**Background**

Cleaning teams in clinics, schools and offices want rooms disinfected after hours without staff breathing the agent. We sell cleaning machines to them from a catalogue. We want a mobile robot that drives a mapped route by itself, blows a dry mist of disinfectant around it, and returns to its dock to charge. We have a general metal, machining and assembly shop, and outside suppliers for castings, forgings, extrusions, printed parts, plastic and rubber mouldings, springs, coatings and electronics.

**Goals**

- Carry 16 L of liquid; spray 2 L/h in normal work and 3 L/h at most.
- Run 4.5 h at 2 L/h, with a fifth of the charge left.
- Release the mist at least 1.1 m above the floor and carry it 4 m to all sides. Droplets under 10 µm, so that surfaces stay dry.
- Drive at 0.5 m/s or more, and stop within 0.2 m of a stop command.
- Climb ramps of 1 in 8 and cross 8 mm door sills. Floors may be wet.
- Fill by hand from a can, at most 0.9 m up. Wet parts come out for cleaning with ordinary tools.

**Constraints**

- 500 a year.
- At most 600 mm wide, 650 mm long and 1,450 mm high; it turns round in a 900 mm aisle.
- At most 55 kg dry, for two people to lift over a step.
- Dilute hydrogen peroxide or hypochlorous acid; indoors, 5 to 40 °C.
- No leak or spill may reach live parts.
- It must not drive down stairs, and must stop when it touches a person on any side.
- Emergency stop to ISO 13850, at least 0.6 m above the floor. A stopped robot can be pushed away.
- It uses our existing dock: 29.4 V, 8 A, through two flat sprung pads that project from its face, centred 113 and 151 mm above the floor, with an infrared beacon.

The designer's answer:

**What the floor asks of the drive**

I plan for 48 kg dry. With 16 kg of liquid I round up to 65 kg, or 638 N.

- Ramp: I work to 8°, a little over 1 in 8. 638 × sin 8° = 89 N.
- Sill: I work to 10 mm. A 75 mm castor needs 0.93 of its load as push, about 170 N for the front pair.
- Stop: from 0.6 m/s there are ½ × 65 × 0.6² = 11.7 J to take out.

**Turning in 900 mm, and keeping the wheels on the floor**

| Layout | Result |
|---|---|
| Drive axle 150 mm behind the middle, castors in front | Front corner sweeps a circle of about 960 mm: too wide |
| Axle in the middle, four castors, wheels fixed | Circle of about 715 mm, but at the foot of an 8° ramp the wheels hang 11 mm in the air |
| The same, wheels sprung | Chosen |

Each wheel sits in a carrier that slides on two 12 mm posts, 18 mm down and 12 mm up. Four springs of 1.5 N/mm, pressed in 43 mm, give 65 N each. With about 76 N of wheel units, 336 N lie on the drive wheels. Grip is 201 N dry (0.6) and 101 N wet (0.3), so the ramp is covered in both. The castors keep over 130 N with the tank empty.

The battery fills the middle to x = ±85 and the tyres start at ±155. The carriers leave about 30 mm of that gap, too short for a gearmotor, so I buy 6.5 inch hub motors. The sill takes 170 × 0.0825 / 2 = 7.0 N·m a wheel against 8 rated and 15 peak. 0.6 m/s is 69 rpm; they reach 200.

**Stopping without power**

Each hub has a spring-applied 5 N·m brake. Together they give 10 / 0.0825 = 121 N, which stops the robot in 0.10 m. With about 0.055 s for relays and brakes to act it is 0.13 m, or 0.15 m where a wet floor limits grip. The stop button has two contacts, each opening its own relay, and the two relays lie in series. Bumper, collar foam and edge strip open the same relays. With a flat battery nothing would open the brakes, so a reserve battery of eight small lithium cells on the deck feeds their release.

**Making a mist that stays dry**

Pump and pressure nozzles would put coarser drops on nearby furniture. Ultrasonic discs at 1.7 MHz make drops of about 3 µm (0.34 of the capillary wavelength). Four discs at 0.75 L/h give 3 L/h.

The discs work under a shallow, steady pool. In the tank's own floor they would lie under up to 180 mm of liquid, changing all night. So they sit in a separate basin below the tank, where a float lifts a pad against the feed pipe's mouth. The pool settles about 32 mm deep, some 28 mm over the discs. Gravity feeds it, so there is no pump. A tank low in the chassis would lower the centre of mass, but would need one.

The blower pushes air up a riser in the basin, through a bell and chimney in the middle of the tank, up a 75 mm mast and out of four arms. The arms' tips have about 1,170 mm² of opening. The blower's free flow of 45 m³/h would leave at 11 m/s; the real speed is lower.

**Liquid above electronics**

This is the price of gravity feed.

- Three valves lie in series: a plunger that shuts when the tank is lifted, a solenoid valve shut at rest, and the float.
- A standpipe 52 mm above the basin's floor takes an overflow through tundishes to the floor. The air riser's lip is 38 mm higher.
- The basin's flange is a tray under the whole tank. A drip tray lies under the seals and hose ends in the basin's floor.

**Seeing, and being felt**

The lidar stands in front of a narrow neck, its beam 249 mm up in the gap between chassis and sprayer. It sees about 215°. Behind, the robot creeps at 0.1 m/s and relies on the edge strip. The front cliff sensors look at the floor 253 mm ahead of the front castors' contact, against a 0.15 m stop.

Whoever leans over the bumper would meet the hard collar, 94 mm behind the bumper's front. So 50 mm of the same foam lies across the collar's front and round half of each corner, 290 to 330 mm up. It stands ahead of all that is above it.

**Frame**

A 5 mm base plate and a 4 mm top plate are joined by four columns. The sprayer is a second unit on its own 4 mm deck, which drops four pins into posts on the top plate. At full bump a wheel carries 204 N, 44 mm outboard of its posts. With a side force of 0.6 × 204 N at the floor, 82.5 mm below the axle, that makes 19 N·m, or 9.5 a post: at most 9,500 / 166 mm³ = 57 MPa, where 303 yields at about 190.

**Pieces at 500 a year**

| Pieces | Material | Process | What it asks of the shape |
|---|---|---|---|
| Base plate, top plate, deck | S235 | Laser, tapped in a jig, powder coated | Flat; threads in the plate |
| Battery tray, strap, stirrups, blower bracket | S235 | Laser and bend | Hat sections and an angle |
| Bumper rail | S235 | Laser, rolled | One strip |
| Columns, deck posts, pillars | 6061 | Turned | Round bar, ends tapped or bored |
| Guide posts, deck pins | 303 stainless | Turned | Steps along one axis |
| Wheel carriers, axle clamps | 6061 | Milled | Two set-ups |
| Skirt, base shell, top cover, neck, collar, drip tray | ABS | Vacuum formed, routed | Draft of 2° or more |
| Light diffuser | PC | Vacuum formed | A shallow dish |
| Two housings, lids, grille, mast foot, nozzle head | ABS | Injection moulded | Even walls |
| Tank | HDPE | Rotational moulding | 4 mm wall, large radii |
| Basin; fill cap | PP; TPE | Injection moulded | Spigots moulded on |
| Valve boss and seat; plunger | HDPE; PVC | Turned | Round |
| Feed pipe | 316 | Bent tube | Two bends in one plane |
| Mast | PVC | Sawn tube | Lead-in at the foot |
| Charging contacts | Brass, nickel plated | Milled | Bowed face |
| Gaskets, pads, filter | Foam | Die cut | Flat |
| Socket panel; two cover plates, contact block; sensor window | S235; ABS; acrylic | Laser; routed; laser | Flat |
| Collar bosses | ABS | Turned | Round |
| Wheel springs | Spring steel | Coiled | Closed ends |
| Power and mist boards | FR4 | Etched, parts placed | Keyed sockets |

The housings taper by only 1°. At 3° they would lose another 15 mm a side at the top, which the tank needs. The lower one is 228 mm deep, too deep and steep to form from sheet, so both are injection moulded.

**Leads and hoses**

Wheel cables leave through the hollow axles and hang in free loops for the suspension's travel. Two keyed round plugs join chassis and sprayer. The mast has no wires. Hoses are silicone: 6 mm for the feed, 8 mm for drains, 12 mm for overflow.

**Building and opening it**

The chassis is built from the base plate up, the wheel units slide up their posts from below, and the battery comes last. The sprayer is built aside, dropped on and held by four lock screws. For cleaning, the mast pulls out, four screws free the upper housing, and the tank lifts off the basin. Fuses and battery plug lie behind a front panel. The reserve battery lies behind the plate with the power switch, under the drip tray.

**Check against the brief**

| Target | Verdict |
|---|---|
| 16 L | Met on paper: about 16.5 L to the brim, so little air space. A wall 1 mm thicker would take half a litre, so the first tanks have to be measured, and the mould enlarged if they fall short |
| 2 and 3 L/h | 2 L/h met by rating. 3 L/h isn't shown: 4 × 0.75 = 3.0 leaves nothing in hand for worn discs or mist that settles in the mast. It has to be measured at the mouths; if it is too little, stronger discs or a fifth must go in |
| 4.5 h | To be tested, with the laser scanner below on board. On paper, from a full charge, there is little margin: 0.8 × 7 cells × 3.6 V × 40 Ah / 173 W = 4.7 h. A pack that has aged by 4% no longer reaches 4.5 h, so room for a larger one has to be worked out |
| Mist height 1.1 m | Met: nozzle mouths above 1.2 m |
| 4 m reach, drops under 10 µm | To be tested |
| Staff don't breathe the agent | Not shown: how the mist is cut when someone walks in, and how long a room stays shut afterwards, has to be worked out |
| 0.5 m/s, 0.2 m stop | Met on the level: 0.6 m/s, 0.15 m wet. Missed at that speed down a 1 in 8 ramp: 11.7 / (121 − 79) + 0.03 = 0.31 m, and more in the wet, so on the map's ramps the computer holds it to 0.2 m/s: 1.3 / (101 − 79) + 0.01 = 0.07 m in the wet, or 1.3 / (91 − 79) + 0.01 = 0.12 m with a tenth less grip. That misses the 0.5 m/s on ramps, and stays open: the buyer has to be asked whether 0.2 will do there, or else grip and brakes must grow. The wet grip has to be measured, as the ramp sums below hang on it too |
| 1 in 8 ramp | Met dry. Met on paper in the wet: 101 N of grip for 79 N, if the floor gives 0.3. 3 mm remain under the front edge at 8° |
| 8 mm sill | Met dry. Missed from a standing start in the wet: about 140 N needed, 101 N of grip. It needs a run-up, so the computer backs off and tries again at 0.2 m/s, the most that it may do close to door posts; whether that is enough has to be tested, and if it isn't, the castors must be larger |
| Filling height | Met: 717 mm |
| Wet parts out with ordinary tools | Met for tank, valve, float and mast. The basin is wiped in place; to take it out, six screws, two hoses, its leads and the stop button's must come off |
| Size, aisle | Met: 516 × 556 × 1,282 mm, circle 715 mm |
| 55 kg | Met by estimate: 48 kg, to be weighed. Two people have nothing firm to grip yet; handholds on the frame have to be worked out |
| Disinfectant | To be tested on all wetted plastics, rubbers and metals. 5 to 40 °C isn't shown either: the heat inside the closed housings has to be worked out, and mist and battery tried at both ends |
| Leaks | Missed at two places: the drain cock and the upper tray's drain lie outside the drip tray. Each needs a catch tray, drained to a tundish; where they fit, and how their drains pass pillars and drip tray, has to be worked out. The rest is to be tested |
| Stairs | Met on paper, on a level floor: in front 253 mm for a 150 mm stop, which leaves sensor and computer 0.17 s; behind, 83 mm for 8 mm at 0.1 m/s. Their delay has to be measured, and the whole stop tried where stairs follow a ramp |
| Stop on touch | Partly met, in front and from 0.2 m/s; missed at sides and rear, and where someone reaches in over the collar's foam. See below |
| Stop button | Met for height, 655 mm; ISO 13850 to be tested |
| Pushed away | Met while a button is held, and on paper with a flat battery too: the brakes need current to open, and the reserve battery gives it for 1.2 Ah / 0.83 A = 1.4 h. It is replaced after use |
| Dock | Met for place: contacts at 113 and 151 mm. An infrared docking sensor and eye look for the beacon; that they read its signal is to be tested. 4.5 h takes 0.2 + 4.5 × 173 / 1,008 = 97% of a charge, before the laser scanner below takes its share. Diodes behind the contacts would take some of the 29.4 V, and are likely to leave less than that. So two MOSFETs stand there, and block as diodes do, so that the bare contacts stay dead; at 5 mΩ each they take 2 × 8 × 0.005 = 0.08 V. How full the battery gets is to be tested |

Weak spots that remain:

- The bumper gives 35 mm, which covers a stop from 0.2 m/s and not from 0.6. The sensors slow the robot first, and down a ramp to 0.1 m/s, as from 0.2 it takes 1.3 / (101 − 79) + 0.01 = 0.07 m in the wet. A safety-rated laser scanner must back them up, and open the relays when they fail; its place and reach have to be worked out, and 4.5 h leaves it 806 / 4.5 − 173 = 6 W.
- Objects that overhang the bumper are left to the sensors until they touch the collar's foam. It too covers only a stop from 0.2 m/s, and the lidar looks beneath the collar, so whether the camera slows the robot in time has to be tested. What reaches in over the foam, such as a table top or a bent person's head, isn't felt: it meets the hard housing, some 90 mm behind the foam's front. Foam on the housing's front, clear of hatch, drain cock and stop button, has to be worked out. The collar's sides and rear are bare; foam there has to be worked out together with that round the skirt, which follows.
- The edge strip feels only what stands 20 to 30 mm above the floor. It is 3 mm proud, less than the 8 mm that a stop from 0.1 m/s takes. Foam like the bumper's must go round sides and rear, within the 600 mm width, and give over 21 mm after it switches, as down a wet ramp that stop takes 0.33 / (101 − 79) + 0.006 = 0.021 m; the charge socket must make way for it, and how much room the dock leaves is to be checked.
- With the tank empty, it nods on its front castors in an emergency stop. How near it comes to tipping has to be worked out and tested, also down a ramp; the empty robot may have to drive slower.
- Tooling for the two large housings is not costed. Moulders have to quote for it, and the sum be spread over 500 a year, before release.

The model that follows doesn't have the laser scanner, the larger battery, the two catch trays, the handholds or the foam at sides, rear and housing yet. All of them hold up its release.

design.py (build123d, millimetres) builds the pieces and their assembly, and ends with product, the parts list, where each made piece names the folder of its shop programs. Its other words: bodies: what moves as one, the first standing still; joins: how the copies of a body hold; joints: a tree, each at 0 in the pose drawn; holds_by: the pair that keeps a setting, or hand, or load; loose: taken away before the rest moves; flexible: thin and springy; stops: copies that meet at the end of a range; rolls: how it runs on the floor; springs: their two ends; cables: drawn only; order: each copy with the way it comes from, and how far; show: about six seconds of the product at work; set: formed after fitting; along: threaded on before the wire is fixed; carries: the load of its use; yearly: how many are made in a year; spec: the ratings, loads, sizes and flows of such a product; drives: what moves each axis; tools: tool points with their payload. Part 1 of 4:

FILE: design.py
"""Dry-mist disinfection robot: a 16 L ultrasonic sprayer on a two-wheel lidar chassis. It drives toward +Y."""

import functools
import math

from build123d import *


# ---- Outer shells. A plan is (half width, half depth, corner radius); its sides are flat in the middle, then bowed.
WALL, RIM_GAP = 3, 0.4  # the shells hang on their flanges, and their trimmed rims stand clear
FLAT, BOW = 50, 700
BASE_PLAN, COLLAR_PLAN = (255, 250, 105), (225, 208, 85)
DRAFT = 2
TRIM_Z, SKIRT_Z, SKIRT_TOP, SKIRT_EDGE, SKIRT_FLANGE = 20, 30, 83, 6, 38
TRIM_PROUD = 3  # the dark edge is a contact strip for sides and rear, which lead only at a creep of 0.1 m/s
TRIM_GRIP, TRIM_PINCH = 8, 0.15  # the skirt's wall runs on down between its two jaws
BUMPER_Z, BUMPER_H, BUMPER_DEPTH, BUMPER_EDGE, BUMPER_LEAD_X = 55, 40, 50, 12, -20  # across the front
RAIL_H, RAIL_T, RAIL_BOW, RAIL_LAND, RAIL_WRAP, RAIL_SCREWS = 32, 3, 8.8, 3.5, 45, (-140, -40, 40, 140)  # bow and wrap in degrees, screws along its length
SHELL_INSET, SHELL_TOP, SHELL_EDGE, SHELL_FLANGE = 9, 208, 6, 52
COVER_INSET, COVER_LIP, COVER_FLAT, COVER_TOP, COVER_BLEND = 19.5, 6, 56, 230, 36
NECK_W, NECK_D, NECK_R, NECK_Y, NECK_FLANGE = 380, 250, 42, -47, 27
NECK_OPENING, NECK_OPENING_Y = (NECK_W - 2 * NECK_FLANGE, NECK_D - 2 * NECK_FLANGE + 12, NECK_R - NECK_FLANGE), NECK_Y + 6
LIGHT_Z, LIGHT_EDGE, LIGHT_FLANGE = 267, 8, 28
COLLAR_Z, COLLAR_TOP, COLLAR_EDGE, COLLAR_SEAM, SEAM = 283, 376, 6, 114, 1.6
NOTCH_X, NOTCH_Z, NOTCH_R, NOTCH_DRAFT = 149, 341, 24, 8
COLLAR_FOAM, COLLAR_FOAM_END, COLLAR_LEAD = (290, 330), 180, (32, 310)  # its height from and to, the y of its ends, and x and z of its lead
HOUSE_W, HOUSE_D, HOUSE_R, HOUSE_DRAFT, HOUSE_GAP = 375, 333, 13, 1, 0.6  # at the seam
HOUSE_SEAM, HOUSE_TOP, SHOULDER_X, SHOULDER_Z = 485, 712, 172, 690
JOGGLE, SHELF_Z = 4, 502
POCKET_X, POCKET_Y, POCKET_Z, POCKET_R = 151, 141, 700, 12
BAND_Z, BAND_DEPTH, RIM_R, POCKET_DRAFT = 654, 5, 4.5, 1.5
BAND_X, BAND_Y, BAND_R = 149, -157, 10

# ---- Fittings of the rear face
WINDOW_W, WINDOW_H, WINDOW_Z = 68, 31, 185.5
LENS_D, LENS_PITCH = 15, 32
CONTACT_W, CONTACT_H, CONTACT_END, CONTACT_BOW, CONTACT_Z = 68, 8, 1.5, 9, (113, 151)
CONTACT_SCREWS, BLOCK, BLOCK_Z, SENSOR_SCREWS = 22, (92, 98, 8), 155, 76
EYE_D, EYE_Z = 10, 132
SLEEVE_D = 5
SOCKET_Z, SOCKET_BODY, SOCKET_FLANGE, SOCKET_SCREWS, SOCKET_HOLE = 58, (18.3, 11), (34, 16), 25, 2.7
GRILLE_W, GRILLE_H, GRILLE_Z, GRILLE_T, GRILLE_BAR = 170, 116, 402, 2, 177
SLOT_W, SLOT_H, SLOT_PITCH, SLOT_COLUMNS, SLOT_LOW, SLOT_ROWS = 49.5, 4, 7.6, 53, -48, (13, 10, 13)
PULL_W, PULL_Y, PULL_DEPTH, CLIP_W, CLIP_T, CLIP_LEDGE = 50, 38, 16, 47, 1.6, 1.5
INLET_W, INLET_H, FRAME_DEPTH, BARB, BARB_X = 164, 110, 12, 0.7, 50
SLAT_RIB, BAR_RIB, FILTER = (1.4, 4), (1.5, 6), (INLET_W - 2, INLET_H - 2, 6)
PORT_W, PORT_H, PORT_X, PORT_Z = 9, 6, 115, 348

# ---- Lid, mast and nozzle head
MOULD_WALL = 2.5
LID_TOP, LID_STEP, LID_LOW, LID_Y, LID_SPLIT = 713, 703, 690, -163.5, 0.4
BEAD_X, BEAD_Y, BEAD_W, BEAD_H = 140, 134, 3, 1
DIMPLE, DIMPLE_DEPTH = 18, 0.4
FOOT_D, FOOT_TOP_D, FOOT_H, FOOT_RIM = 123, 82, 27, 4
MAST_D, MAST_WALL, MAST_TOP = 75, 2.3, 1195
HUB_D, HUB_FLARE, HUB_H = 110, 13, 20
CAP_D, CAP_SEAT, CAP_RIM, CAP_H = 103, 16, 10, 24
ARM_W, ARM_T, ARM_WALL, ARM_RISE, ARM_REACH, ARM_TOP, HEAD_TURN = 41, 14, 1.6, 26, 148, 1279, -27
ARM_L, ARM_DRAFT, MOUTH_TILT, HUB_SPIGOT = 134, 0.5, 20, 30

TANK_W, TANK_D, TANK_Z, TANK_TOP, TANK_WALL, TANK_R, TANK_EDGE, TANK_TOP_EDGE = 358, 313, 510.5, 691, 4, 22, 10, 7
BAND_SEAM = (1.2, 0.5)
GAUGE_X, GAUGE_W, GAUGE_Z, GAUGE_DEPTH = 101, 21, 662, 3
SUMP_W, SUMP_D, SUMP_H = 226, 214, 12
TANK_FEET, TANK_FOOT_D, TANK_FOOT_H = [(-88, -80), (88, -80), (88, 80), (-43, 83)], 30, 45
CHIMNEY_D, BELL_D, BELL_H = 66, 136, 42
MAST_BORE, SOCKET_DEPTH, SEAL_SEAT, SEAL_DEPTH, SOCKET_STOCK = MAST_D + 0.4, 35, 80.4, 8, 1
MAST_LEAD, MAST_LEAD_ANGLE, SEAL_CORD, FOOT_PILOT = 3, 20, 3, 3
PAD_W, PAD_GAP, PAD_Y, PAD_BAR, PAD_T = 160, 110, (-130, POCKET_Y), 11, 9
FILL_Y, FILL_D, FILL_TOP = 97, 58, 717  # in front of the mast
BASIN_W, BASIN_D, BASIN_H, BASIN_R, BASIN_DRAFT = 236, 224, 82, 22, 1.5
BASIN_FLANGE, FLANGE_T, FLANGE_RIM, GASKET_T = (362, 318, 18), 3, 6.5, 8
BASIN_GASKET = (BASIN_W + 16, BASIN_D + 16, BASIN_R + 8), (SUMP_W - 2, SUMP_D - 2, BASIN_R - 4)  # outline and hole
RISER_W, RISER_D, RISER_Y, RISER_H = 50, 27, -86, 90
HOOD, HOOD_Y, HOOD_TOP = (84, 64, 12), -77, 526
BLOWER_GASKET = (RISER_W + 16, RISER_D + 16, 8), (RISER_W, RISER_D, 4)
DISCS, DISC_HOLE = [(x, y) for x in (-42, 42) for y in (-26, 34)], 28.4
VALVE, RECEIVER_D, RECEIVER_H, RECEIVER_MOUTH = (-84, 76), 15, 52, 13
WELL, WELL_D, WELL_H, REST_H = (0, VALVE[1]), 44, 46, 16
FLOAT_D, FLOAT_H, PAD_H, FLOAT_LIFT = 42, 26, 2, 5
TANK_BOSS_D, TANK_BOSS_FLANGE, TANK_BOSS_T, VALVE_SEAL, VALVE_SEAL_SEAT = 30, 40, 6, (22, 2), (26.4, 1.5)
VALVE_D, VALVE_PITCH, VALVE_RELIEF = 22, 1.5, (19.6, 2.5)  # M22 x 1.5, with the root and width of its relief
VALVE_BORE, VALVE_FLANGE, VALVE_FLANGE_T, VALVE_BARREL, VALVE_LIP, VALVE_ENDS = 4, 36, 5, 16, 15, (-14, 8)
STRAINER_Z, STRAINER_GROOVE = TANK_WALL, (14.2, 1.5)  # root and width of the groove that it snaps into
PLUNGER_D, PLUNGER_DISC, PLUNGER_L, PLUNGER_NOSE, INTAKE_D, INTAKE_Z = 10, (25, 3), 43.5, 10, 3.5, 34.5
PLUNGER_ROOT, PLUNGER_SEALS = 7, ((-5, 1.8), (21.5, 1.8), (39.7, 2.5))  # height and cord of each O-ring
FEED, PIPE_D, PIPE_WALL, PIPE_BEND, PIPE_LEG, PIPE_Z, GLAND_D = (38, VALVE[1]), 6.35, 1, 11, 10, 402, 12  # 1/4 inch tube in an M12 gland
SOLENOID, SOLENOID_ENDS, SOLENOID_TOP, SOLENOID_EARS = (-23, VALVE[1], 382), (14, 28), 28, [(-20, 21), (20, 21)]  # ends: root and tip of each barb
DRIP_PAN, DRIP_FLANGE, DRIP_Y, DRIP_T, DRIP_DEPTH, DRIP_FALL = (196, 200, 12), (226, 210, 6), 39, 2, 10, 1  # the fall in degrees
DRIP_NOSE, DRIP_NOSE_D, DRIP_NOSE_Z, DRIP_HOLE = (-82, 38), 18, 350, 8
DRIP_POSTS, DRIP_SPACER_L = [(x, y) for y in (0, 128) for x in (-107, 107)], 90
LEVEL, DRAIN, BAFFLE, BAFFLE_Y = (84, 34), (84, 88), (150, 2.4, 40), 4
OVERFLOW, OVERFLOW_H, SPILL, TUNDISH, TUNDISH_HOLE = (-88, 38), 52, (-142, 38), (-96, 38), 20.5
SPIGOT_L, FEED_HOSE, THIN_HOSE, THICK_HOSE, HOSE_END_Z = 16, (6, 9), (8, 12), (12, 16), 391
STOP, STOP_HOLE, COCK, COCK_HOLE = (-115, 655), 22.5, (148, 390), 12.5  # x and z on the front face
STOP_POCKET, STOP_POCKET_Y, STOP_POCKET_Z, LEAD_GROOVE, LEAD_GROOVE_Y = 48, 108, 622, 28, 133
LEAD_PIPE, LEAD_BORE, LEAD_PIPE_TOP, SHELF_HOLES = (STOP[0], 146), 14, 520, (16, 22)
LEAD_X, LEAD_NOTCH = -20, (10, 8)  # for the light's lead
HATCH, HATCH_Z, HATCH_SCREWS, SWITCH_PLATE, SWITCH_PITCH, SWITCH_HOLE = (232, 114, 8), 403, (250, 80), (266, 122, 3), 50, 19.5
ACCESS, ACCESS_Z, ACCESS_SCREWS, ACCESS_PANEL = (150, 44, 8), 140.5, (100, 59), (170, 73, 3)
RIVET_HOLE, RIVET_HEAD, SIDE_HOLE = 6, 1, 5.5
BLOWER, BLOWER_T, BLOWER_EARS = (-22, RISER_Y, 366), 33, [(-41, 36), (43, -36)]

# ---- Chassis
PLATE_Z, PLATE_T, PLATE_INSET = 100, 5, 18
TOP_T, TOP_INSET, DECK_T, DECK_INSET = 4, 24, 4, 9
WHEEL_D, WHEEL_W, TRACK, AXLE_D, AXLE_FLATS = 165, 50, 360, 16, 14
DROOP, BUMP = 18, 12  # the foot and the crest of an 8 degree slope each take 10.7
CASTORS, CASTOR_HOLES = [(x, y) for y in (-160, 160) for x in (-150, 150)], (61.5, 51.5)
TRAY_L, TRAY_W, TRAY_Z, TRAY_T, TRAY_FLANGE = 160, 168, 30, 3, 28
EAR_W, EAR_H, STIRRUP_W, STIRRUP_X = 60, 20, 44, 128
GUIDE_X, GUIDE_Y, GUIDE_D, GUIDE_TOP_D, BUFFER_H = 136, 52, 12, 18, 8
GUIDE_PLAY, GUIDE_PILOT = 0.08, (9, 3)
WHEEL_OPENING, HUB_DOME = (436, 176, 8), 35
CARRIER_W, CARRIER_L, CARRIER_H = 32, 134, 46
CLAMP_L, CLAMP_T, CLAMP_GROOVE, SEAT_GROOVE, CLAMP_SCREWS = 56, 13, 3, 9, (16, 36)
BUSH_D, BUSH_L, BUSH_FLANGE, BUSH_T = 14, 15, 20, 1
SPRING_D, SPRING_WIRE, SPRING_COILS, SPRING_FREE = 25, 2.2, 13, 138
# The springs give 1.5 N/mm and 65 N each, so that 336 N lie on the drive wheels, and 271 N at the foot of the slope. That grips with 201 N on a dry floor (0.6), and with 101 N on a wet one (0.3).
BATTERY, BATTERY_SOCKET, STRAP_W, STRAP_T = (170, 158, 130), (37, 55), 50, 2
POST_D, BOSS_D = 16, 14
DECK_POST_D, PIN_D, PIN_L, PIN_BORE, PIN_ROOT, PIN_GROOVE, LOCK_Z, KEY_HOLE = 25, 12, 34, 12.5, 9, 6, 245, 11
DOWEL_D, DOWEL_L, DOWEL_R, DOWEL_DEPTH, CLOSE_FIT, LOCK_L = 3, 10, 9, 6.5, 0.1, 40
COLUMNS = [(x, y) for x in (-190, 190) for y in (-104, 104)]
DECK_POSTS = [(x, y) for x in (-140, 140) for y in (-122, 30)]
PILLARS = [(x, y) for x in (-135, 135) for y in (-100, 0, 100)]
TRAY_SCREWS = [(x, y) for x in (-55, 55) for y in (-100, 100)]
STIRRUP_SCREWS = [(x, y) for x in (-130, -114, 114, 130) for y in (-100, 100)]
STRAP_SCREWS = [(x, y) for x in (-14, 14) for y in (-100, 100)]
SKIRT_SCREWS = [(x, y) for x in (-227, 227) for y in (-45, 45)] + [(x, y) for x in (-60, 60) for y in (-222, 222)]
SHELL_SCREWS = [(x, y) for x in (-213, 213) for y in (-70, 70)] + [(x, y) for x in (-85, 85) for y in (-207, 207)]
COVER_SCREWS = [(x, y) for x in (-168, 168) for y in (-95, 5)]
NECK_SCREWS = [(x, y) for x in (-173, 173) for y in (-105, 10)]
SIDE_BOSSES = [(x, y) for x in (-205, 205) for y in (-70, 70)]
END_BOSSES = [(x, y) for x in (-85, 85) for y in (-188, 188)]
LID_SCREWS = [(x, y) for x in (40, 125) for y in (-120, 120)]  # of the right half
FOOT_SCREWS, HOUSE_SCREWS, HOUSE_SCREW_Z = (72, 72), (-90, 90), 491
LIDAR_Y, LIDAR_D, LIDAR_SCREWS = 132, 70, 44
CAMERA, CAMERA_Y, CAMERA_SCREWS = (90, 25, 25), 217, 45
SONAR_PITCH, SONAR_D = 60, 18.5
REAR_CLIFF, FRONT_CLIFF = (205, -119, 175), (170, 202, 22)  # x, y and degrees from straight ahead of the right-hand sensors
CLIFF_SCREWS, CLIFF_T, CLIFF_LENS, CLIFF_LEAD, CLIFF_WINDOW, CLIFF_WINDOW_Y = 30, 4.5, (4, -10), (-8, -12), 20, 22  # y and z on the sensor
# Their spots lie at (243, 383) and (213, -213) on each side, and so enclose all six wheels. The front ones are 253 ahead of the castors and 93 outboard,
# against a stop from 0.6 m/s of 0.13 m, or 0.15 m on a wet floor; the rear ones lead the castors by 83 in reverse, against 0.01 m from 0.1 m/s.
DRIVER, DRIVER_Y, DRIVER_SCREWS = (150, 84, 32), -157, (140, 50)
COMPUTER, COMPUTER_Y, COMPUTER_SCREWS = (150, 100, 36), -82, (140, 70)
SPEAKER, SPEAKER_SCREWS = (0, 160), 62
GROMMETS, GROMMET_HOLE = {"socket": (0, -208.5), "edge": (20, 209), "bumper": (BUMPER_LEAD_X, 209), "speaker": (-98, 160), "left": (-206, -99), "right": (206, -99)}, 11
CONVERTER, CONVERTER_SCREWS = (85, -50), 66
RESERVE, RESERVE_AT, RESERVE_SCREWS, RESERVE_EAR = (36, 70, 37), (-82, 109), 82, 4.5
POWER_BOARD, POWER_BOARD_Y, POWER_BOARD_SCREWS = (170, 90), 162, (160, 80)
MIST_BOARD, MIST_BOARD_Y, MIST_BOARD_SCREWS = (120, 66), 105, (112, 58)
POWER_PLUGS = {"battery": (64, 29), "driver": (-62, 29), "sprayer": (-42, -12), "signal": (22, -39), "dock": (72, -24), "socket": (66, 0), "computer": (-68, -9),
               "io": (54, -39), "brakes": (-12, -39), "edge": (6, -30), "bumper": (-3, -31), "limits": (73, -12)}
MIST_PLUGS = {"power": (-12, -22), "signal": (24, -24), "converter": (-37, -22), "stop": (-42, 24), "light": (-20, 25), "switch": (15, 25), "blower": (50, -14), "level": (50, 0), "humidity": (48, 14),
              "valve": (44, -27.5), "collar": (32, 25), "reserve": (-50, 0)}
BOARD_T, STANDOFF_H = 1.6, 10
BRACKET_W, BRACKET_T, BRACKET_FOOT, BRACKET_SCREWS = 104, 2, 30, [(-58, -50), (14, -50)]
PANEL, PANEL_SIZE, PANEL_SCREWS, PANEL_SPACER_L, PLUG_PITCH, PLUG_D = (6, 22), (72, 74, 2), 60, 70, 36, 16.2  # GX16
HARNESS, HARNESS_SLOT, REAR_SLOT_Y, REAR_SLOT = (0, 22), (120, 40), -170, (120, 20)
SADDLES, SADDLE_HOLE = [(x, 92) for x in (-44, -12, 42)] + [(x, y) for x in (-106, 106) for y in (-100, 20)], 4.8
THREAD_DEPTH, PILOT = 16, 2.3
CLEAR = {3: 3.4, 4: 4.5, 5: 5.5, 6: 6.6, 8: 9}

AXLE_Z = WHEEL_D / 2
PLATE_TOP, TRAY_TOP = PLATE_Z + PLATE_T, TRAY_Z + TRAY_T
TOP_Z = SHELL_TOP - WALL - TOP_T
DECK_Z = LIGHT_Z + WALL
DECK_TOP = DECK_Z + DECK_T
CARRIER_Z = TRAY_TOP + BUFFER_H + DROOP + BUSH_T
SPRING_Z = CARRIER_Z + CARRIER_H
MAST_Z = TANK_TOP - SOCKET_DEPTH
FLOOR_Z = SHELF_Z - BASIN_H + MOULD_WALL
GUIDES = [(s * GUIDE_X, y) for s in (-1, 1) for y in (-GUIDE_Y, GUIDE_Y)]
PLUGS = [(PANEL[0] + s * PLUG_PITCH / 2, PANEL[1]) for s in (-1, 1)]
PANEL_Z = TOP_Z + TOP_T + PANEL_SPACER_L
PANEL_TOP = PANEL_Z + PANEL_SIZE[2]
UNDER_BASIN, SUMP_Z, PLUNGER_Z = SHELF_Z - BASIN_H, TANK_Z - SUMP_H, FLOOR_Z + RECEIVER_H
NOZZLE_Z, DRIP_Z = FLOOR_Z + REST_H + FLOAT_H + PAD_H + FLOAT_LIFT, DECK_TOP + DRIP_SPACER_L + DRIP_T
SOLENOID_SCREWS, SOLENOID_SEAT = [(SOLENOID[0] + x, SOLENOID[1] + y) for x, y in SOLENOID_EARS], SOLENOID[2] + SOLENOID_TOP
REAR_CLIFFS, FRONT_CLIFFS = ([Location((s * x, y, z), (0, 0, -s * turn)) for s in (-1, 1)] for (x, y, turn), z in ((REAR_CLIFF, PLATE_Z), (FRONT_CLIFF, TOP_Z)))
DOWELS = [(x - math.copysign(DOWEL_R, x), y) for x, y in DECK_POSTS]
UP = (Align.CENTER, Align.CENTER, Align.MIN)
DOWN = (Align.CENTER, Align.CENTER, Align.MAX)


def tan(degrees):
    return math.tan(math.radians(degrees))


def grid(across, along, x=0, y=0):
    """The four corners of a rectangle round (x, y), or its two ends if one size is 0."""
    return sorted({(x + i * across / 2, y + j * along / 2) for i in (-1, 1) for j in (-1, 1)})


def board_holes(screws, y=0):
    """Corners and middle of both long edges."""
    return grid(*screws, y=y) + grid(0, screws[1], y=y)


def side_plane(y, z, draft, side):
    """The outside of the rear (-1) or front (1) wall: X along the floor, Y up the wall from z, Z outward."""
    return Plane((0, side * y, z), (-side, 0, 0), Vector(0, side, tan(draft)).normalized())


def on_shell(z, side=-1):
    return side_plane(BASE_PLAN[1] - SHELL_INSET - (z - SKIRT_TOP) * tan(DRAFT), z, DRAFT, side)


def on_skirt(z):
    return side_plane(BASE_PLAN[1] - (z - SKIRT_Z) * tan(DRAFT), z, DRAFT, -1)


def on_collar(z):
    return side_plane(COLLAR_PLAN[1] - (z - COLLAR_Z) * tan(DRAFT), z, DRAFT, 1)


def lean(z):
    """How far the housing's walls have leant in at height z."""
    return (z - HOUSE_SEAM) * tan(HOUSE_DRAFT)


def on_housing(z, side=-1):
    return side_plane(HOUSE_D / 2 - lean(z), z, HOUSE_DRAFT, side)


def plan(shape, inset=0):
    """The outline of base or collar, set in by an even distance."""
    a, b, r = shape
    flank, end = Vector(a - BOW, FLAT), Vector(FLAT, b - BOW)
    across = (end - flank).normalized()
    corner = (flank + end) / 2 + Vector(-across.Y, across.X) * math.sqrt((BOW - r) ** 2 - (end - flank).length ** 2 / 4)
    p, q = (c + (corner - c).normalized() * (BOW - inset) for c in (flank, end))
    with BuildSketch() as outline:
        with BuildLine():
            Line((a - inset, 0), (a - inset, FLAT))
            RadiusArc((a - inset, FLAT), p, inset - BOW)
            RadiusArc(p, q, inset - r)
            RadiusArc(q, (FLAT, b - inset), inset - BOW)
            Line((FLAT, b - inset), (0, b - inset))
            mirror(about=Plane.YZ)
            mirror(about=Plane.XZ)
        make_face()
    return outline.sketch


def pad(outline, z0, z1, draft, edge=0):
    """A drafted block with a rounded top edge, on an outline that lies at z = 0."""
    with BuildPart() as block:
        with BuildSketch(Plane.XY.offset(z0)):
            add(outline)
        extrude(amount=z1 - z0, taper=draft)
        if edge:
            fillet(block.edges().group_by(Axis.Z)[-1], edge)
    return block.part


def sunk(outline, z1, z0, draft, edge=0):
    """The same, hanging down from z1."""
    return pad(outline, -z1, -z0, draft, edge).mirror(Plane.XY)


def disc(d, x=0, y=0):
    with BuildSketch() as outline:
        with Locations((x, y)):
            Circle(d / 2)
    return outline.sketch


def oblong(w, d, r, x=0, y=0):
    with BuildSketch() as outline:
        with Locations((x, y)):
            RectangleRounded(w, d, r)
    return outline.sketch


def drill(spots, d, z0, z1):
    """Upright holes through the piece that is being built."""
    with Locations(*[(x, y, z0) for x, y in spots]):
        Cylinder(d / 2, z1 - z0, align=UP, mode=Mode.SUBTRACT)


def pierce(planes, d):
    """Holes square through a thin wall, at the origin of each plane."""
    with Locations(*planes):
        Cylinder(d / 2, 4 * WALL, mode=Mode.SUBTRACT)


def turned(*points):
    """A solid of revolution about Z from the corners (radius, z) of its section."""
    with BuildPart() as body:
        with BuildSketch(Plane.XZ):
            with BuildLine():
                Polyline(*points, close=True)
            make_face()
        revolve(axis=Axis.Z)
    return body.part


# ---- Vacuum-formed shells. Each *_body is the outer skin, or with a wall the forming tool, run out below the trim line.


@functools.cache
def skirt_body(wall=0, run_out=0):
    drop = TRIM_GRIP + run_out
    return pad(plan(BASE_PLAN, wall - drop * tan(DRAFT)), SKIRT_Z - drop, SKIRT_TOP - wall, DRAFT, SKIRT_EDGE - wall)


BUMPER_PLACE = Location((0, BASE_PLAN[1] - (BUMPER_Z - SKIRT_Z) * tan(DRAFT), BUMPER_Z), (DRAFT, 0, 0))


def rail_holes(lengths, place=Location()):
    """On the back of the bumper's rail, so far along it from its middle; Z points outward."""
    turns = [math.copysign(max(abs(s) - FLAT, 0), s) / BOW for s in lengths]
    return [Plane(place * Plane((s + BOW * (math.sin(a) - a), BOW * (math.cos(a) - 1), 0), (0, 0, 1), (math.sin(a), math.cos(a), 0)).location) for s, a in zip(lengths, turns)]


def make_skirt():
    with BuildPart() as skirt:
        add(skirt_body())
        add(skirt_body(WALL), mode=Mode.SUBTRACT)
        extrude(plan(BASE_PLAN, SKIRT_FLANGE), SKIRT_TOP, mode=Mode.SUBTRACT)
        drill(SKIRT_SCREWS, CLEAR[4], SKIRT_TOP - WALL, SKIRT_TOP)
        pierce(rail_holes((*RAIL_SCREWS, BUMPER_LEAD_X), BUMPER_PLACE), SIDE_HOLE)
        with BuildSketch(Plane.XZ):  # XT60 panel socket
            with Locations((0, SOCKET_Z)):
                RectangleRounded(SOCKET_BODY[0] + 0.6, SOCKET_BODY[1] + 0.6, 2.5)
                with GridLocations(SOCKET_SCREWS, 0, 2, 1):
                    Circle(SOCKET_HOLE / 2)
        extrude(amount=BASE_PLAN[1], mode=Mode.SUBTRACT)
    return skirt.part


def bumper_plan(inner, outer):
    """A band between two distances from the skirt's front wall, which it follows round both corners."""
    with BuildSketch() as band:
        with BuildLine():
            ends = []
            for out in (inner, outer):
                flat = Line((0, out), (FLAT, out))
                bow = JernArc(flat @ 1, flat % 1, BOW + out, -RAIL_BOW)
                land = PolarLine(bow @ 1, RAIL_LAND, -RAIL_BOW)
                ends.append(JernArc(land @ 1, land % 1, BASE_PLAN[2] + out, RAIL_BOW - RAIL_WRAP) @ 1)
            Line(*ends)
            mirror(about=Plane.YZ)
        make_face()
    return band.sketch


def make_bumper_rail():  # backs the bumper, and is screwed on from inside the skirt
    with BuildPart() as rail:
        extrude(bumper_plan(0, RAIL_T), RAIL_H / 2, both=True)
        pierce(rail_holes(RAIL_SCREWS), 4)  # M4
        pierce(rail_holes([BUMPER_LEAD_X]), SIDE_HOLE)
    return rail.part


def cliff_windows():
    """Where the beams of the front cliff sensors pass the shell's wall; Z points outward."""
    z = CLIFF_LENS[1] - (CLIFF_WINDOW_Y - CLIFF_LENS[0])
    return [Plane(at * Location((0, CLIFF_WINDOW_Y, z), (-90, 0, 0))) for at in FRONT_CLIFFS]


@functools.cache
def shell_body(wall=0, run_out=0):
    return pad(plan(BASE_PLAN, SHELL_INSET + wall - run_out * tan(DRAFT)), SKIRT_TOP - run_out, SHELL_TOP - wall, DRAFT, SHELL_EDGE - wall)


def make_base_shell():
    with BuildPart() as shell:
        add(shell_body())
        add(shell_body(WALL), mode=Mode.SUBTRACT)
        split(bisect_by=Plane.XY.offset(SKIRT_TOP + RIM_GAP))
        extrude(plan(BASE_PLAN, SHELL_FLANGE), SHELL_TOP, mode=Mode.SUBTRACT)
        drill(SHELL_SCREWS, CLEAR[4], SHELL_TOP - WALL, SHELL_TOP)
        drill(grid(CAMERA_SCREWS, 0, y=CAMERA_Y), 8, SHELL_TOP - WALL, SHELL_TOP)
        pierce(cliff_windows(), CLIFF_WINDOW)
        with BuildSketch(Plane.XZ):
            with Locations((0, WINDOW_Z)):
                RectangleRounded(WINDOW_W + 0.8, WINDOW_H + 0.8, 2.5)
            with Locations((0, EYE_Z)):
                Circle(EYE_D / 2 + 0.25)
            with Locations(*[(x, z) for z in CONTACT_Z for x, _ in grid(CONTACT_SCREWS, 0)]):
                Circle(SLEEVE_D / 2 + 0.25)
        extrude(amount=BASE_PLAN[1], mode=Mode.SUBTRACT)
        with BuildSketch(Plane.XZ):  # the camera, and the opening to the fuses and the battery's plug
            with Locations((0, TOP_Z - CAMERA[2] / 2)):
                RectangleRounded(CAMERA[0] - 6, CAMERA[2] - 5, 6)
            with Locations((0, ACCESS_Z)):
                RectangleRounded(*ACCESS)
            with Locations(*grid(*ACCESS_SCREWS, y=ACCESS_Z)):
                Circle(RIVET_HOLE / 2)
        extrude(amount=-BASE_PLAN[1], mode=Mode.SUBTRACT)
    return shell.part


def cover_plate(size, screws, pitch, d):
    """Lies on four rivet nuts over an opening, and carries two units side by side."""
    with BuildPart() as plate:
        with BuildSketch():
            RectangleRounded(*size[:2], 8)
        extrude(amount=size[2])
        drill(grid(*screws), CLEAR[4], 0, size[2])
        drill(grid(pitch, 0), d, 0, size[2])
    return plate.part


def make_access_panel():  # carries the sonars
    return cover_plate(ACCESS_PANEL, ACCESS_SCREWS, SONAR_PITCH, SONAR_D + 0.3)


@functools.cache
def cover_body(wall=0, run_out=0):
    lip_draft, lip_edge = 10, 7
    slope = math.degrees(math.atan2(COVER_FLAT - COVER_INSET - COVER_LIP * tan(lip_draft), COVER_TOP - SHELL_TOP - COVER_LIP))
    knee = SHELL_TOP + COVER_LIP - wall * math.sin(math.radians((slope + lip_draft) / 2)) / math.cos(math.radians((slope - lip_draft) / 2))
    with BuildPart() as cover:
        add(pad(plan(BASE_PLAN, COVER_INSET + wall / math.cos(math.radians(lip_draft)) - run_out * tan(lip_draft)), SHELL_TOP - run_out, knee, lip_draft))
        add(pad(plan(BASE_PLAN, COVER_INSET + wall / math.cos(math.radians(lip_draft)) + (knee - SHELL_TOP) * tan(lip_draft)), knee, COVER_TOP - wall, slope, COVER_BLEND - wall))
        fillet([e for e in cover.edges() if abs(e.start_point().Z - knee) + abs(e.end_point().Z - knee) < 0.01], lip_edge - wall)
    return cover.part


def make_top_cover():
    with BuildPart() as cover:
        add(cover_body())
        add(cover_body(WALL), mode=Mode.SUBTRACT)
        split(bisect_by=Plane.XY.offset(SHELL_TOP + RIM_GAP))
        extrude(oblong(NECK_W - 64, NECK_D - 32, 24, y=NECK_Y), COVER_TOP, mode=Mode.SUBTRACT)
        drill([(0, LIDAR_Y)], LIDAR_D + 4, SHELL_TOP, COVER_TOP)
        drill(COVER_SCREWS, CLEAR[4], SHELL_TOP, COVER_TOP)
    return cover.part


@functools.cache
def neck_body(wall=0, run_out=0):
    inset = wall - run_out * tan(3)
    return pad(oblong(NECK_W - 2 * inset, NECK_D - 2 * inset, NECK_R - inset, y=NECK_Y), COVER_TOP - run_out, DECK_Z - wall, 3, 6 - wall)


def make_neck():
    with BuildPart() as neck:
        add(neck_body())
        add(neck_body(WALL), mode=Mode.SUBTRACT)
        split(bisect_by=Plane.XY.offset(COVER_TOP + RIM_GAP))
        extrude(oblong(*NECK_OPENING, y=NECK_OPENING_Y), DECK_Z, mode=Mode.SUBTRACT)
        drill(NECK_SCREWS, CLEAR[4], DECK_Z - WALL, DECK_Z)
        with BuildSketch(Plane.YZ):  # the heads of the four lock screws lie here
            with Locations(*[(y, LOCK_Z) for x, y in DECK_POSTS if x > 0]):
                Circle(KEY_HOLE / 2)
        extrude(amount=NECK_W, both=True, mode=Mode.SUBTRACT)
    return neck.part


@functools.cache
def diffuser_body(wall=0, run_out=0):
    return sunk(plan(COLLAR_PLAN, wall - run_out * tan(3)), COLLAR_Z + run_out, LIGHT_Z + wall, 3, LIGHT_EDGE - wall)


def make_light_diffuser():
    with BuildPart() as diffuser:
        add(diffuser_body())
        add(diffuser_body(WALL), mode=Mode.SUBTRACT)
        split(bisect_by=Plane.XY.offset(COLLAR_Z - RIM_GAP), keep=Keep.BOTTOM)
        extrude(plan(COLLAR_PLAN, LIGHT_FLANGE), COLLAR_Z, mode=Mode.SUBTRACT)
        drill(SIDE_BOSSES + END_BOSSES, CLEAR[4], LIGHT_Z, DECK_Z)
    return diffuser.part


@functools.cache
def collar_body(wall=0, run_out=0):
    top, floor, far = COLLAR_TOP - wall, NOTCH_Z - wall, COLLAR_PLAN[0] + 20
    lip = NOTCH_X + wall * tan(45 - NOTCH_DRAFT / 2)
    foot = lip - (top - floor) * tan(NOTCH_DRAFT)
    with BuildPart() as collar:
        add(pad(plan(COLLAR_PLAN, wall - run_out * tan(DRAFT)), COLLAR_Z - run_out, top + 5, DRAFT))
        with BuildSketch(Plane.XZ) as notch:
            Polygon((-far, 0), (far, 0), (far, top), (lip, top), (foot, floor), (-foot, floor), (-lip, top), (-far, top), align=None)
            fillet([v for v in notch.vertices() if abs(abs(v.X) - foot) < 0.01], NOTCH_R + wall)
            fillet([v for v in notch.vertices() if abs(abs(v.X) - lip) < 0.01], COLLAR_EDGE + 2 - wall)
        extrude(amount=far, both=True, mode=Mode.INTERSECT)
        tops = [f for f in collar.faces() if f.normal_at().Z > 0.1]
        rim = [e for f in tops for e in f.edges()]
        fillet([e for e in rim if sum(e.is_same(o) for o in rim) == 1], COLLAR_EDGE - wall)
    return collar.part


def collar_opening():
    gap = 0.8 - lean(DECK_TOP)
    return oblong(HOUSE_W + 2 * gap, HOUSE_D + 2 * gap, HOUSE_R + gap)


def make_collar_end():
    with BuildPart() as end:
        add(collar_body())
        add(collar_body(WALL), mode=Mode.SUBTRACT)
        split(bisect_by=Plane.XZ.offset(COLLAR_SEAM + SEAM / 2), keep=Keep.TOP)
        extrude(collar_opening(), COLLAR_TOP, mode=Mode.SUBTRACT)
    return end.part


def make_front_collar_end():  # the same forming, with a hole for the lead of its foam
    with BuildPart() as end:
        add(make_collar_end().rotate(Axis.Z, 180))
        pierce([on_wall(on_collar(COLLAR_LEAD[1]), COLLAR_LEAD[0])], SIDE_HOLE)
    return end.part


def make_collar_side():
    with BuildPart() as side:
        add(collar_body())
        add(collar_body(WALL), mode=Mode.SUBTRACT)
        with Locations((collar_opening().bounding_box().max.X, 0, COLLAR_Z)):
            Box(60, 2 * COLLAR_SEAM - SEAM, 120, align=(Align.MIN, Align.CENTER, Align.MIN), mode=Mode.INTERSECT)
    return side.part


# ---- The two housings are too deep and too steep to be formed from sheet, and are injection moulded


def housing_plan(z, inset=0):
    inset += lean(z)
    return oblong(HOUSE_W - 2 * inset, HOUSE_D - 2 * inset, HOUSE_R - inset)


@functools.cache
def lower_body(wall=0, run_out=0):
    knee = HOUSE_SEAM - HOUSE_GAP - WALL - wall * tan(22.5)
    with BuildPart() as lower:
        add(pad(housing_plan(DECK_TOP - run_out, wall), DECK_TOP - run_out, knee, HOUSE_DRAFT))
        add(pad(housing_plan(knee, wall), knee, knee + JOGGLE, 45 + HOUSE_DRAFT / 2))
        add(pad(housing_plan(knee, JOGGLE + wall), knee, SHELF_Z - wall, HOUSE_DRAFT, 6 - wall))  # joggle
    return lower.part


def inlet_openings():
    """In the lower housing's rear wall, as (x, z): the air inlet and the humidity sensor's port."""
    with BuildSketch() as openings:
        with Locations((0, GRILLE_Z)):
            RectangleRounded(INLET_W, INLET_H, 4)
        with Locations((PORT_X, PORT_Z)):
            RectangleRounded(PORT_W + 0.4, PORT_H + 0.4, 1.6)
    return openings.sketch


def hatch_openings():
    """In its front wall: the hatch to hoses and plugs, the drain cock, and two notches that drop over the leads of light and collar bumper"""
    with BuildSketch() as openings:
        with Locations((0, HATCH_Z)):
            RectangleRounded(*HATCH)
        with Locations(*grid(*HATCH_SCREWS, y=HATCH_Z)):
            Circle(RIVET_HOLE / 2)
        with Locations(COCK):
            Circle(COCK_HOLE / 2)
        with Locations((LEAD_X, DECK_TOP), (COLLAR_LEAD[0], DECK_TOP)):
            RectangleRounded(LEAD_NOTCH[0], 2 * LEAD_NOTCH[1], 4.5)
    return openings.sketch


def lower_moulding():
    with BuildPart() as lower:
        add(lower_body())
        add(lower_body(WALL), mode=Mode.SUBTRACT)
        split(bisect_by=Plane.XY.offset(DECK_TOP + RIM_GAP))
        drill(PILLARS, CLEAR[5], SHELF_Z - WALL, SHELF_Z)
        for at, d in zip((LEAD_PIPE, SPILL), SHELF_HOLES):
            drill([at], d, SHELF_Z - WALL, SHELF_Z)
        for openings, way in ((inlet_openings(), 1), (hatch_openings(), -1)):
            with BuildSketch(Plane.XZ):
                add(openings)
            extrude(amount=way * HOUSE_D, mode=Mode.SUBTRACT)
    return lower.part


def make_lower_housing():
    with BuildPart() as lower:
        add(lower_moulding())
        with BuildSketch(Plane.XY.offset(SHELF_Z)):
            RectangleRounded(BASIN_W + 2, BASIN_D + 2, BASIN_R + 1)
        extrude(amount=-WALL, mode=Mode.SUBTRACT)
        with BuildSketch(Plane.YZ):  # M4 rivet nuts
            with Locations(*[(y, HOUSE_SCREW_Z) for y in HOUSE_SCREWS]):
                Circle(RIVET_HOLE / 2)
        extrude(amount=HOUSE_W, both=True, mode=Mode.SUBTRACT)
    return lower.part


@functools.cache
def upper_body(wall=0):
    low, top = HOUSE_SEAM, HOUSE_TOP - wall
    with BuildPart() as upper:
        with BuildSketch(Plane.XZ) as front:
            half = [(HOUSE_W / 2 - lean(low - 20), low - 20), (HOUSE_W / 2 - lean(SHOULDER_Z), SHOULDER_Z), (SHOULDER_X, HOUSE_TOP)]
            Polygon(*half, *[(-x, z) for x, z in half[::-1]], align=None)
            fillet([v for v in front.vertices() if v.Y > HOUSE_SEAM], HOUSE_R + 2)
            if wall:
                offset(amount=-wall)
        extrude(amount=HOUSE_D, both=True)
        with BuildSketch(Plane.YZ):
            half = [(HOUSE_D / 2 - lean(z) - wall, z) for z in (low, top + 5)]
            Polygon(*half, *[(-y, z) for y, z in half[::-1]], align=None)
        extrude(amount=HOUSE_W, both=True, mode=Mode.INTERSECT)
        ends = upper.faces().sort_by(Axis.Y)
        fillet([e for f in (ends[0], ends[-1]) for e in f.edges() if e.center().Z > low + 1], HOUSE_R - wall)
        with BuildPart(mode=Mode.PRIVATE) as pocket:  # takes the lid, and runs down the rear round the tank's band
            with BuildSketch(Plane.XY.offset(POCKET_Z - wall)):
                with Locations((0, POCKET_Y + wall)):
                    RectangleRounded(2 * (POCKET_X + wall), 2 * HOUSE_D, POCKET_R + wall, align=(Align.CENTER, Align.MAX))
            extrude(amount=30, taper=-POCKET_DRAFT)
            with BuildSketch(Plane.XZ.offset(POCKET_Y)) as recess:
                half = [(POCKET_X + wall + (z - POCKET_Z + wall) * tan(POCKET_DRAFT), z) for z in (BAND_Z - wall, POCKET_Z - wall)]
                Polygon(*half, *[(-x, z) for x, z in half[::-1]], align=None)
                fillet(recess.vertices().group_by(Axis.Y)[0], POCKET_R + wall)
            add(extrude(amount=40, mode=Mode.PRIVATE).split(on_housing(BAND_Z).offset(-BAND_DEPTH - wall)))
        add(pocket.part, mode=Mode.SUBTRACT)
        rim = [e for e in upper.edges(Select.NEW) if abs(e.center().Z - POCKET_Z + wall) > 0.01]
        fillet(rim, RIM_R - wall)
    return upper.part


def lid_screws():
    return [(s * x, y) for s in (-1, 1) for x, y in LID_SCREWS]


def upper_moulding():
    with BuildPart() as upper:
        add(upper_body())
        add(upper_body(WALL), mode=Mode.SUBTRACT)
        drill([(0, FILL_Y)], FILL_D + 3, POCKET_Z - WALL, POCKET_Z)
        drill(lid_screws() + grid(*FOOT_SCREWS), CLEAR[3], POCKET_Z - WALL, POCKET_Z)
    return upper.part


def make_upper_housing():
    with BuildPart() as upper:
        add(upper_moulding())
        with BuildPart(mode=Mode.PRIVATE) as slot:  # the tank's band shows here
            with BuildSketch(Plane.XY.offset(BAND_Z + 0.5 + BAND_R)) as outline:
                with Locations((0, BAND_Y)):
                    SlotOverall(2 * BAND_X, 2 * BAND_R)
            extrude(amount=HOUSE_TOP - BAND_Z)
            revolve(outline.sketch.split(Plane.XZ.offset(-BAND_Y)), Axis((0, BAND_Y, BAND_Z + 0.5 + BAND_R), (1, 0, 0)), 180)
        add(slot.part, mode=Mode.SUBTRACT)
        drill([(0, 0)], FOOT_TOP_D + 1, POCKET_Z - WALL, POCKET_Z)
        with BuildSketch(Plane.XZ):  # 22 mm stop button
            with Locations(STOP):
                Circle(STOP_HOLE / 2)
        extrude(amount=-HOUSE_D, mode=Mode.SUBTRACT)
        with BuildSketch(Plane.YZ):  # wide for M4, to take up the scatter of two large mouldings
            with Locations(*[(y, HOUSE_SCREW_Z) for y in HOUSE_SCREWS]):
                Circle(SIDE_HOLE / 2)
        extrude(amount=HOUSE_W, both=True, mode=Mode.SUBTRACT)
    return upper.part


# ---- Tank, basin and the mist's way up


def tank_wall(z):
    """The outside of the tank's rear wall."""
    return side_plane(TANK_D / 2 - (z - TANK_Z) * tan(HOUSE_DRAFT), z, HOUSE_DRAFT, -1)


def tank_recess(width, back, floor, wall=0, edge=0):
    """Open to the front and upward, behind the stop button."""
    top, depth = TANK_TOP + 2, TANK_D / 2
    return sunk(oblong(width + 6 + 2 * wall, depth + 2 * wall, 10 + wall, STOP[0], back - 3 + depth / 2), top, floor - wall, 1, edge and edge + wall)


@functools.cache
def tank_body(wall=0):
    low, top, sump = TANK_Z + wall, TANK_TOP - wall, SUMP_Z
    with BuildPart() as tank:
        add(pad(oblong(TANK_W - 2 * wall, TANK_D - 2 * wall, TANK_R - wall), low, top, HOUSE_DRAFT, TANK_TOP_EDGE - wall))
        fillet(tank.edges().group_by(Axis.Z)[0], TANK_EDGE - wall)
        add(sunk(oblong(SUMP_W - 2 * wall, SUMP_D - 2 * wall, BASIN_R - 3 - wall), low, sump + wall, 3, 6 - wall))  # locates it in the basin
        fillet([e for e in tank.edges() if abs(e.center().Z - low) < 0.01 and abs(e.center().X) < SUMP_W / 2 + 1 and abs(e.center().Y) < SUMP_D / 2 + 1], 1 + wall)
        add(pad(disc(FILL_D - 2 * wall, y=FILL_Y), top, FILL_TOP - wall, 1))  # filler neck
        fillet(tank.edges().filter_by(GeomType.CIRCLE).filter_by(lambda e: abs(e.radius - FILL_D / 2 + wall) < 0.01), 1 + wall)
        with BuildSketch(tank_wall(GAUGE_Z).offset(-wall)):
            with Locations((GAUGE_X, -0.4 * wall)):
                SlotOverall(100, GAUGE_W + 0.8 * wall, rotation=90, align=(Align.MIN, Align.CENTER))
        extrude(amount=GAUGE_DEPTH, taper=45, both=True, mode=Mode.SUBTRACT)
        with BuildSketch(Plane.XZ) as flue:  # a bell that gives the fountains room, the chimney, and the mast's socket with stock for the router
            bore, seat, floor, ledge = MAST_BORE / 2 - SOCKET_STOCK, SEAL_SEAT / 2 - SOCKET_STOCK, MAST_Z + SOCKET_STOCK, TANK_TOP - SEAL_DEPTH + SOCKET_STOCK
            half = [(BELL_D / 2 + 3, sump - 10), (BELL_D / 2, sump + BELL_H), (CHIMNEY_D / 2 + 2, sump + BELL_H + 10), (CHIMNEY_D / 2, floor), (bore, floor),
                    (bore + 0.4, ledge), (seat - 0.1, ledge), (seat, TANK_TOP - 2.5), (seat + 2.5, TANK_TOP), (seat + 2.5, TANK_TOP + 2)]
            Polygon(*half, *[(-r, z) for r, z in half[::-1]], align=None)
            fillet([v for v in flue.vertices() if sump < v.Y < floor - 1], 8)
            if wall:
                offset(amount=wall)
            split(bisect_by=Plane.YZ)
        revolve(axis=Axis.Z, mode=Mode.SUBTRACT)
        fillet(tank.edges().group_by(Axis.Z)[0].filter_by(GeomType.CIRCLE).sort_by(SortBy.RADIUS)[-1], 6 - wall)
        # A hood over the air riser. It also keys the tank: turned round, it does not go down, and the valve stays shut
        add(pad(oblong(HOOD[0] + 2 * wall, HOOD[1] + 2 * wall, HOOD[2] + wall, y=HOOD_Y), sump - 1, HOOD_TOP + wall, 1, 8 + wall), mode=Mode.SUBTRACT)
        fillet(tank.edges(Select.NEW), 5 - wall)
        # Room for the stop button's contacts and their lead
        add(tank_recess(STOP_POCKET, STOP_POCKET_Y, STOP_POCKET_Z, wall, 4) + tank_recess(LEAD_GROOVE, LEAD_GROOVE_Y, TANK_Z - 1, wall), mode=Mode.SUBTRACT)
        fillet(tank.edges(Select.NEW), 5 - wall)
        for x, y in TANK_FEET:  # set down, it stands on these, with its shut plunger 5 clear of the floor
            add(sunk(disc(TANK_FOOT_D - 2 * wall, x, y), sump + wall, sump + wall - TANK_FOOT_H, 2, 6 - wall))
            fillet(tank.edges().filter_by(GeomType.CIRCLE).sort_by_distance((x, y, sump + wall))[0], 1 + wall)
        with BuildSketch(tank_wall(BAND_Z - 10).offset(-wall)):  # the lid's seam runs on down the band
            Rectangle(BAND_SEAM[0] + wall, 60, align=(Align.CENTER, Align.MIN))
        extrude(amount=BAND_SEAM[1], taper=30, both=True, mode=Mode.SUBTRACT)
    return tank.part


def make_tank():
    with BuildPart() as tank:
        add(tank_body())
        add(tank_body(TANK_WALL), mode=Mode.SUBTRACT)
        drill([(0, FILL_Y)], FILL_D - 2 * TANK_WALL, TANK_TOP - TANK_WALL - 1, FILL_TOP)
        drill([VALVE], TANK_BOSS_D + 0.2, SUMP_Z, TANK_Z)
        drill([(0, 0)], MAST_BORE, MAST_Z, TANK_TOP)
        drill([(0, 0)], SEAL_SEAT, TANK_TOP - SEAL_DEPTH, TANK_TOP)  # squeezes the O-ring by 10 %, and takes the pilot of the mast foot
    return tank.part


def boss_profile():
    """Weld flange and spigot, from below; the flange's top is at z = 0, under the sump."""
    r, flange = TANK_BOSS_D / 2, TANK_BOSS_FLANGE / 2
    return [(flange, -TANK_BOSS_T), (flange, 0), (r, 0), (r, TANK_WALL - 0.5), (r - 0.5, TANK_WALL)]


def make_tank_boss():  # the valve screws into it, and comes out by hand with its strainer and all its seals
    r, seat, floor = VALVE_D / 2, VALVE_SEAL_SEAT[0] / 2, VALVE_SEAL_SEAT[1] - TANK_BOSS_T
    return turned(*boss_profile(), (r, TANK_WALL), (r, floor), (seat, floor), (seat, -TANK_BOSS_T))


def valve_profile():
    """Barrel, knurled flange, thread and the lip that takes the strainer, from below; the sump's underside is at z = 0."""
    (low, top), barrel, flange, r, lip, under = VALVE_ENDS, VALVE_BARREL / 2, VALVE_FLANGE / 2, VALVE_D / 2, VALVE_LIP / 2, -TANK_BOSS_T - VALVE_FLANGE_T
    return [(barrel - 0.5, low), (barrel, low + 0.5), (barrel, under), (flange, under), (flange, -TANK_BOSS_T), (r, -TANK_BOSS_T), (r, STRAINER_Z - 1), (r - 1, STRAINER_Z),
            (lip, STRAINER_Z), (lip, top - 0.4), (lip - 0.4, top)]

def make_valve_seat():
    (low, top), r, (root, width) = VALVE_ENDS, PLUNGER_D / 2, STRAINER_GROOVE
    with BuildPart() as seat:
        add(turned(*valve_profile(), (r + 0.5, top), (r, top - 0.5), (r, low + 0.8), (r + 0.8, low)))
        add(ring(VALVE_D, root, STRAINER_Z, STRAINER_Z + width), mode=Mode.SUBTRACT)
        add(ring(VALVE_FLANGE, VALVE_RELIEF[0], -TANK_BOSS_T, VALVE_RELIEF[1] - TANK_BOSS_T), mode=Mode.SUBTRACT)
    return seat.part


def plunger_profile():
    """Nose, disc and stem, from below; the disc's underside is at z = 0."""
    (across, t), r = PLUNGER_DISC, PLUNGER_D / 2 - 0.06
    return [(VALVE_BORE / 2 + 1, -PLUNGER_NOSE), (r, 2.5 - PLUNGER_NOSE), (r, 0), (across / 2, 0), (across / 2, t), (r, t), (r, PLUNGER_L - 0.6), (r - 0.6, PLUNGER_L)]


def plunger_grooves():
    return [(z - 0.65 * cord, z + 0.65 * cord) for z, cord in PLUNGER_SEALS]


def make_valve_plunger():
    """With the tank seated, its nose seals in the basin's receiver, which holds it up, and its ports are open. When the tank is lifted, its spring draws it 6 down and the upper O-ring shuts the tank"""
    profile, r, end = plunger_profile(), VALVE_BORE / 2, INTAKE_Z + INTAKE_D / 2
    with BuildPart() as plunger:
        add(turned(*profile, (0, PLUNGER_L), (0, end + r / tan(59)), (r, end), (r, profile[0][1])))
        for low, high in plunger_grooves():
            add(ring(PLUNGER_D + 2, PLUNGER_ROOT, low, high), mode=Mode.SUBTRACT)
        with BuildSketch(Plane.YZ):
            with Locations((0, INTAKE_Z)):
                Circle(INTAKE_D / 2)
        extrude(amount=PLUNGER_D, both=True, mode=Mode.SUBTRACT)
    return plunger.part


def basin_body(wall=0):
    return sunk(oblong(BASIN_W - 2 * wall, BASIN_D - 2 * wall, BASIN_R - wall), SHELF_Z + FLANGE_T, SHELF_Z - BASIN_H + wall, BASIN_DRAFT, 6 - wall)


def riser_body(wall=0):
    return pad(oblong(RISER_W + 2 * wall, RISER_D + 2 * wall, 4 + wall, y=RISER_Y), SHELF_Z - BASIN_H, FLOOR_Z + RISER_H, 1)


def spigot(bore, length=SPIGOT_L):
    """Hangs from z = 0, with a barb and a lead-in, for a hose of that bore."""
    r = bore / 2 + 0.6
    return turned((0, 0), (r, 0), (r - 0.15, 6 - length), (r + 0.05, 5.7 - length), (r - 0.6, -length), (0, -length))


def basin_spigots():
    """Place, height of the root, hose and length: feed, drain, overflow and the tray's drain."""
    return (VALVE, UNDER_BASIN, FEED_HOSE, SPIGOT_L), (DRAIN, UNDER_BASIN, THIN_HOSE, SPIGOT_L), (OVERFLOW, UNDER_BASIN, THICK_HOSE, SPIGOT_L), (SPILL, SHELF_Z, THIN_HOSE, SPIGOT_L + WALL)


def make_basin():  # its flange is a tray under the whole tank, which catches what is spilt at the filler
    under, tray = UNDER_BASIN, SHELF_Z + FLANGE_T
    with BuildPart() as basin:
        add(basin_body())
        add(sunk(oblong(*BASIN_FLANGE), tray, SHELF_Z, 2))
        add(pad(oblong(*BASIN_FLANGE), tray, tray + FLANGE_RIM, 2))
        add(sunk(oblong(BASIN_FLANGE[0] - 4.6, BASIN_FLANGE[1] - 4.6, BASIN_FLANGE[2] - 2.3), tray + FLANGE_RIM, tray, 2), mode=Mode.SUBTRACT)
        add(basin_body(MOULD_WALL), mode=Mode.SUBTRACT)
        add(riser_body(MOULD_WALL))  # the air comes up here; its lip stands 38 above the overflow, and above the basin's rim
        add(riser_body(), mode=Mode.SUBTRACT)
        with BuildPart(mode=Mode.PRIVATE) as well:  # guides the float, which rests on three ribs when dry
            add(pad(disc(WELL_D + 5.6), 0, WELL_H, 0.5))
            add(sunk(disc(WELL_D + 0.9), WELL_H, 0, 0.5), mode=Mode.SUBTRACT)
            add(sunk(oblong(2 * WELL_D, 9, 1), WELL_H, 0, 1), mode=Mode.SUBTRACT)
            for angle in (90, 210, 330):
                add(pad(oblong(10, 1.8, 0.5, x=WELL_D / 2 - 4), 0, REST_H, 0.6).rotate(Axis.Z, angle))
        with Locations((*WELL, FLOOR_Z)):
            add(well.part)
        with Locations((*VALVE, FLOOR_Z)):  # the receiver takes the tank's plunger, and leads down to the solenoid valve
            r, bore = RECEIVER_D / 2, PLUNGER_D / 2
            add(turned((r + 0.5, 0), (r, RECEIVER_H), (RECEIVER_MOUTH / 2, RECEIVER_H), (bore, RECEIVER_H - 3), (bore, RECEIVER_H - 8), (bore - 0.4, 0)))
        for x, y in SOLENOID_SCREWS:
            add(sunk(disc(7, x, y), under, SOLENOID_SEAT, 1))
            add(pad(disc(PILOT + 0.1, x, y), SOLENOID_SEAT, under, 0.6), mode=Mode.SUBTRACT)
        add(pad(oblong(*BAFFLE[:2], 1, y=BAFFLE_Y), FLOOR_Z, FLOOR_Z + BAFFLE[2], 0.6))  # breaks the wave of a start or stop
        add(pad(disc(18.4, *OVERFLOW), FLOOR_Z, FLOOR_Z + OVERFLOW_H, 0.5))  # standpipe, 19 above the pool
        add(sunk(disc(14, *OVERFLOW), FLOOR_Z + OVERFLOW_H, FLOOR_Z, 0.5), mode=Mode.SUBTRACT)
        for at, root, (bore, _), length in basin_spigots():
            with Locations((*at, root)):
                add(spigot(bore, length))
            add(sunk(disc(bore - 2.4, *at), root + FLANGE_T, root - length, 0.6), mode=Mode.SUBTRACT)
        add(pad(disc(LEAD_BORE + 4.4, *LEAD_PIPE), tray, LEAD_PIPE_TOP, 1))  # the stop button's lead passes the tray dry
        add(sunk(disc(LEAD_BORE, *LEAD_PIPE), LEAD_PIPE_TOP, SHELF_Z, 1), mode=Mode.SUBTRACT)
        for x, y in PILLARS:  # the tank stands on these six rings, right over the pillars
            add(pad(disc(15, x, y), tray, TANK_Z, 1))
            add(sunk(disc(11, x, y), TANK_Z, tray, 1), mode=Mode.SUBTRACT)
        drill(DISCS, DISC_HOLE, under, FLOOR_Z)
        drill([LEVEL], 8.4, under, FLOOR_Z)
        drill([FEED], GLAND_D + 0.4, under, FLOOR_Z)
        drill(PILLARS, CLEAR[5], SHELF_Z, tray)
    return basin.part


def pipe_corners():
    """Up from under the basin at z = 0, across, and down to the float's pad."""
    nozzle, over = NOZZLE_Z - PIPE_Z, WELL[0] - FEED[0]
    crown = nozzle + PIPE_LEG + PIPE_BEND
    return (0, 0, 0), (0, 0, crown), (over, 0, crown), (over, 0, nozzle)


def make_feed_pipe():  # its mouth is the float's seat; with the gland slack it swings aside, and the float lifts out
    return hose((PIPE_D - 2 * PIPE_WALL, PIPE_D), *pipe_corners(), bend=PIPE_BEND)


def drip_body(wall=0, flange=DRIP_FLANGE, back=10):
    """The forming tool under its base plate, or with a wall the tray's outer skin. The floor falls toward a nose over the deck's tundish."""
    (w, d, r), rim = DRIP_PAN, DRIP_Z - wall
    floor = Plane((0, 0, rim - DRIP_DEPTH), z_dir=(-tan(DRIP_FALL), 0, 1))
    with BuildPart() as pan:
        add(sunk(oblong(w + 2 * wall, d + 2 * wall, r + wall, y=DRIP_Y), rim, rim - 2 * DRIP_DEPTH, 5))
        split(bisect_by=floor)
        fillet(pan.faces().sort_by(Axis.Z)[0].edges(), 3 + wall)
        add(sunk(disc(DRIP_NOSE_D + 2 * wall, *DRIP_NOSE), rim - DRIP_DEPTH, DRIP_NOSE_Z - wall, 20, 2 + wall))
        add(pad(oblong(*flange, y=DRIP_Y), rim, DRIP_Z + back, 0))
        fillet(pan.faces().filter_by(Plane.XY).sort_by(Axis.Z)[-2].inner_wires()[0].edges(), 3 - wall)
    return pan.part
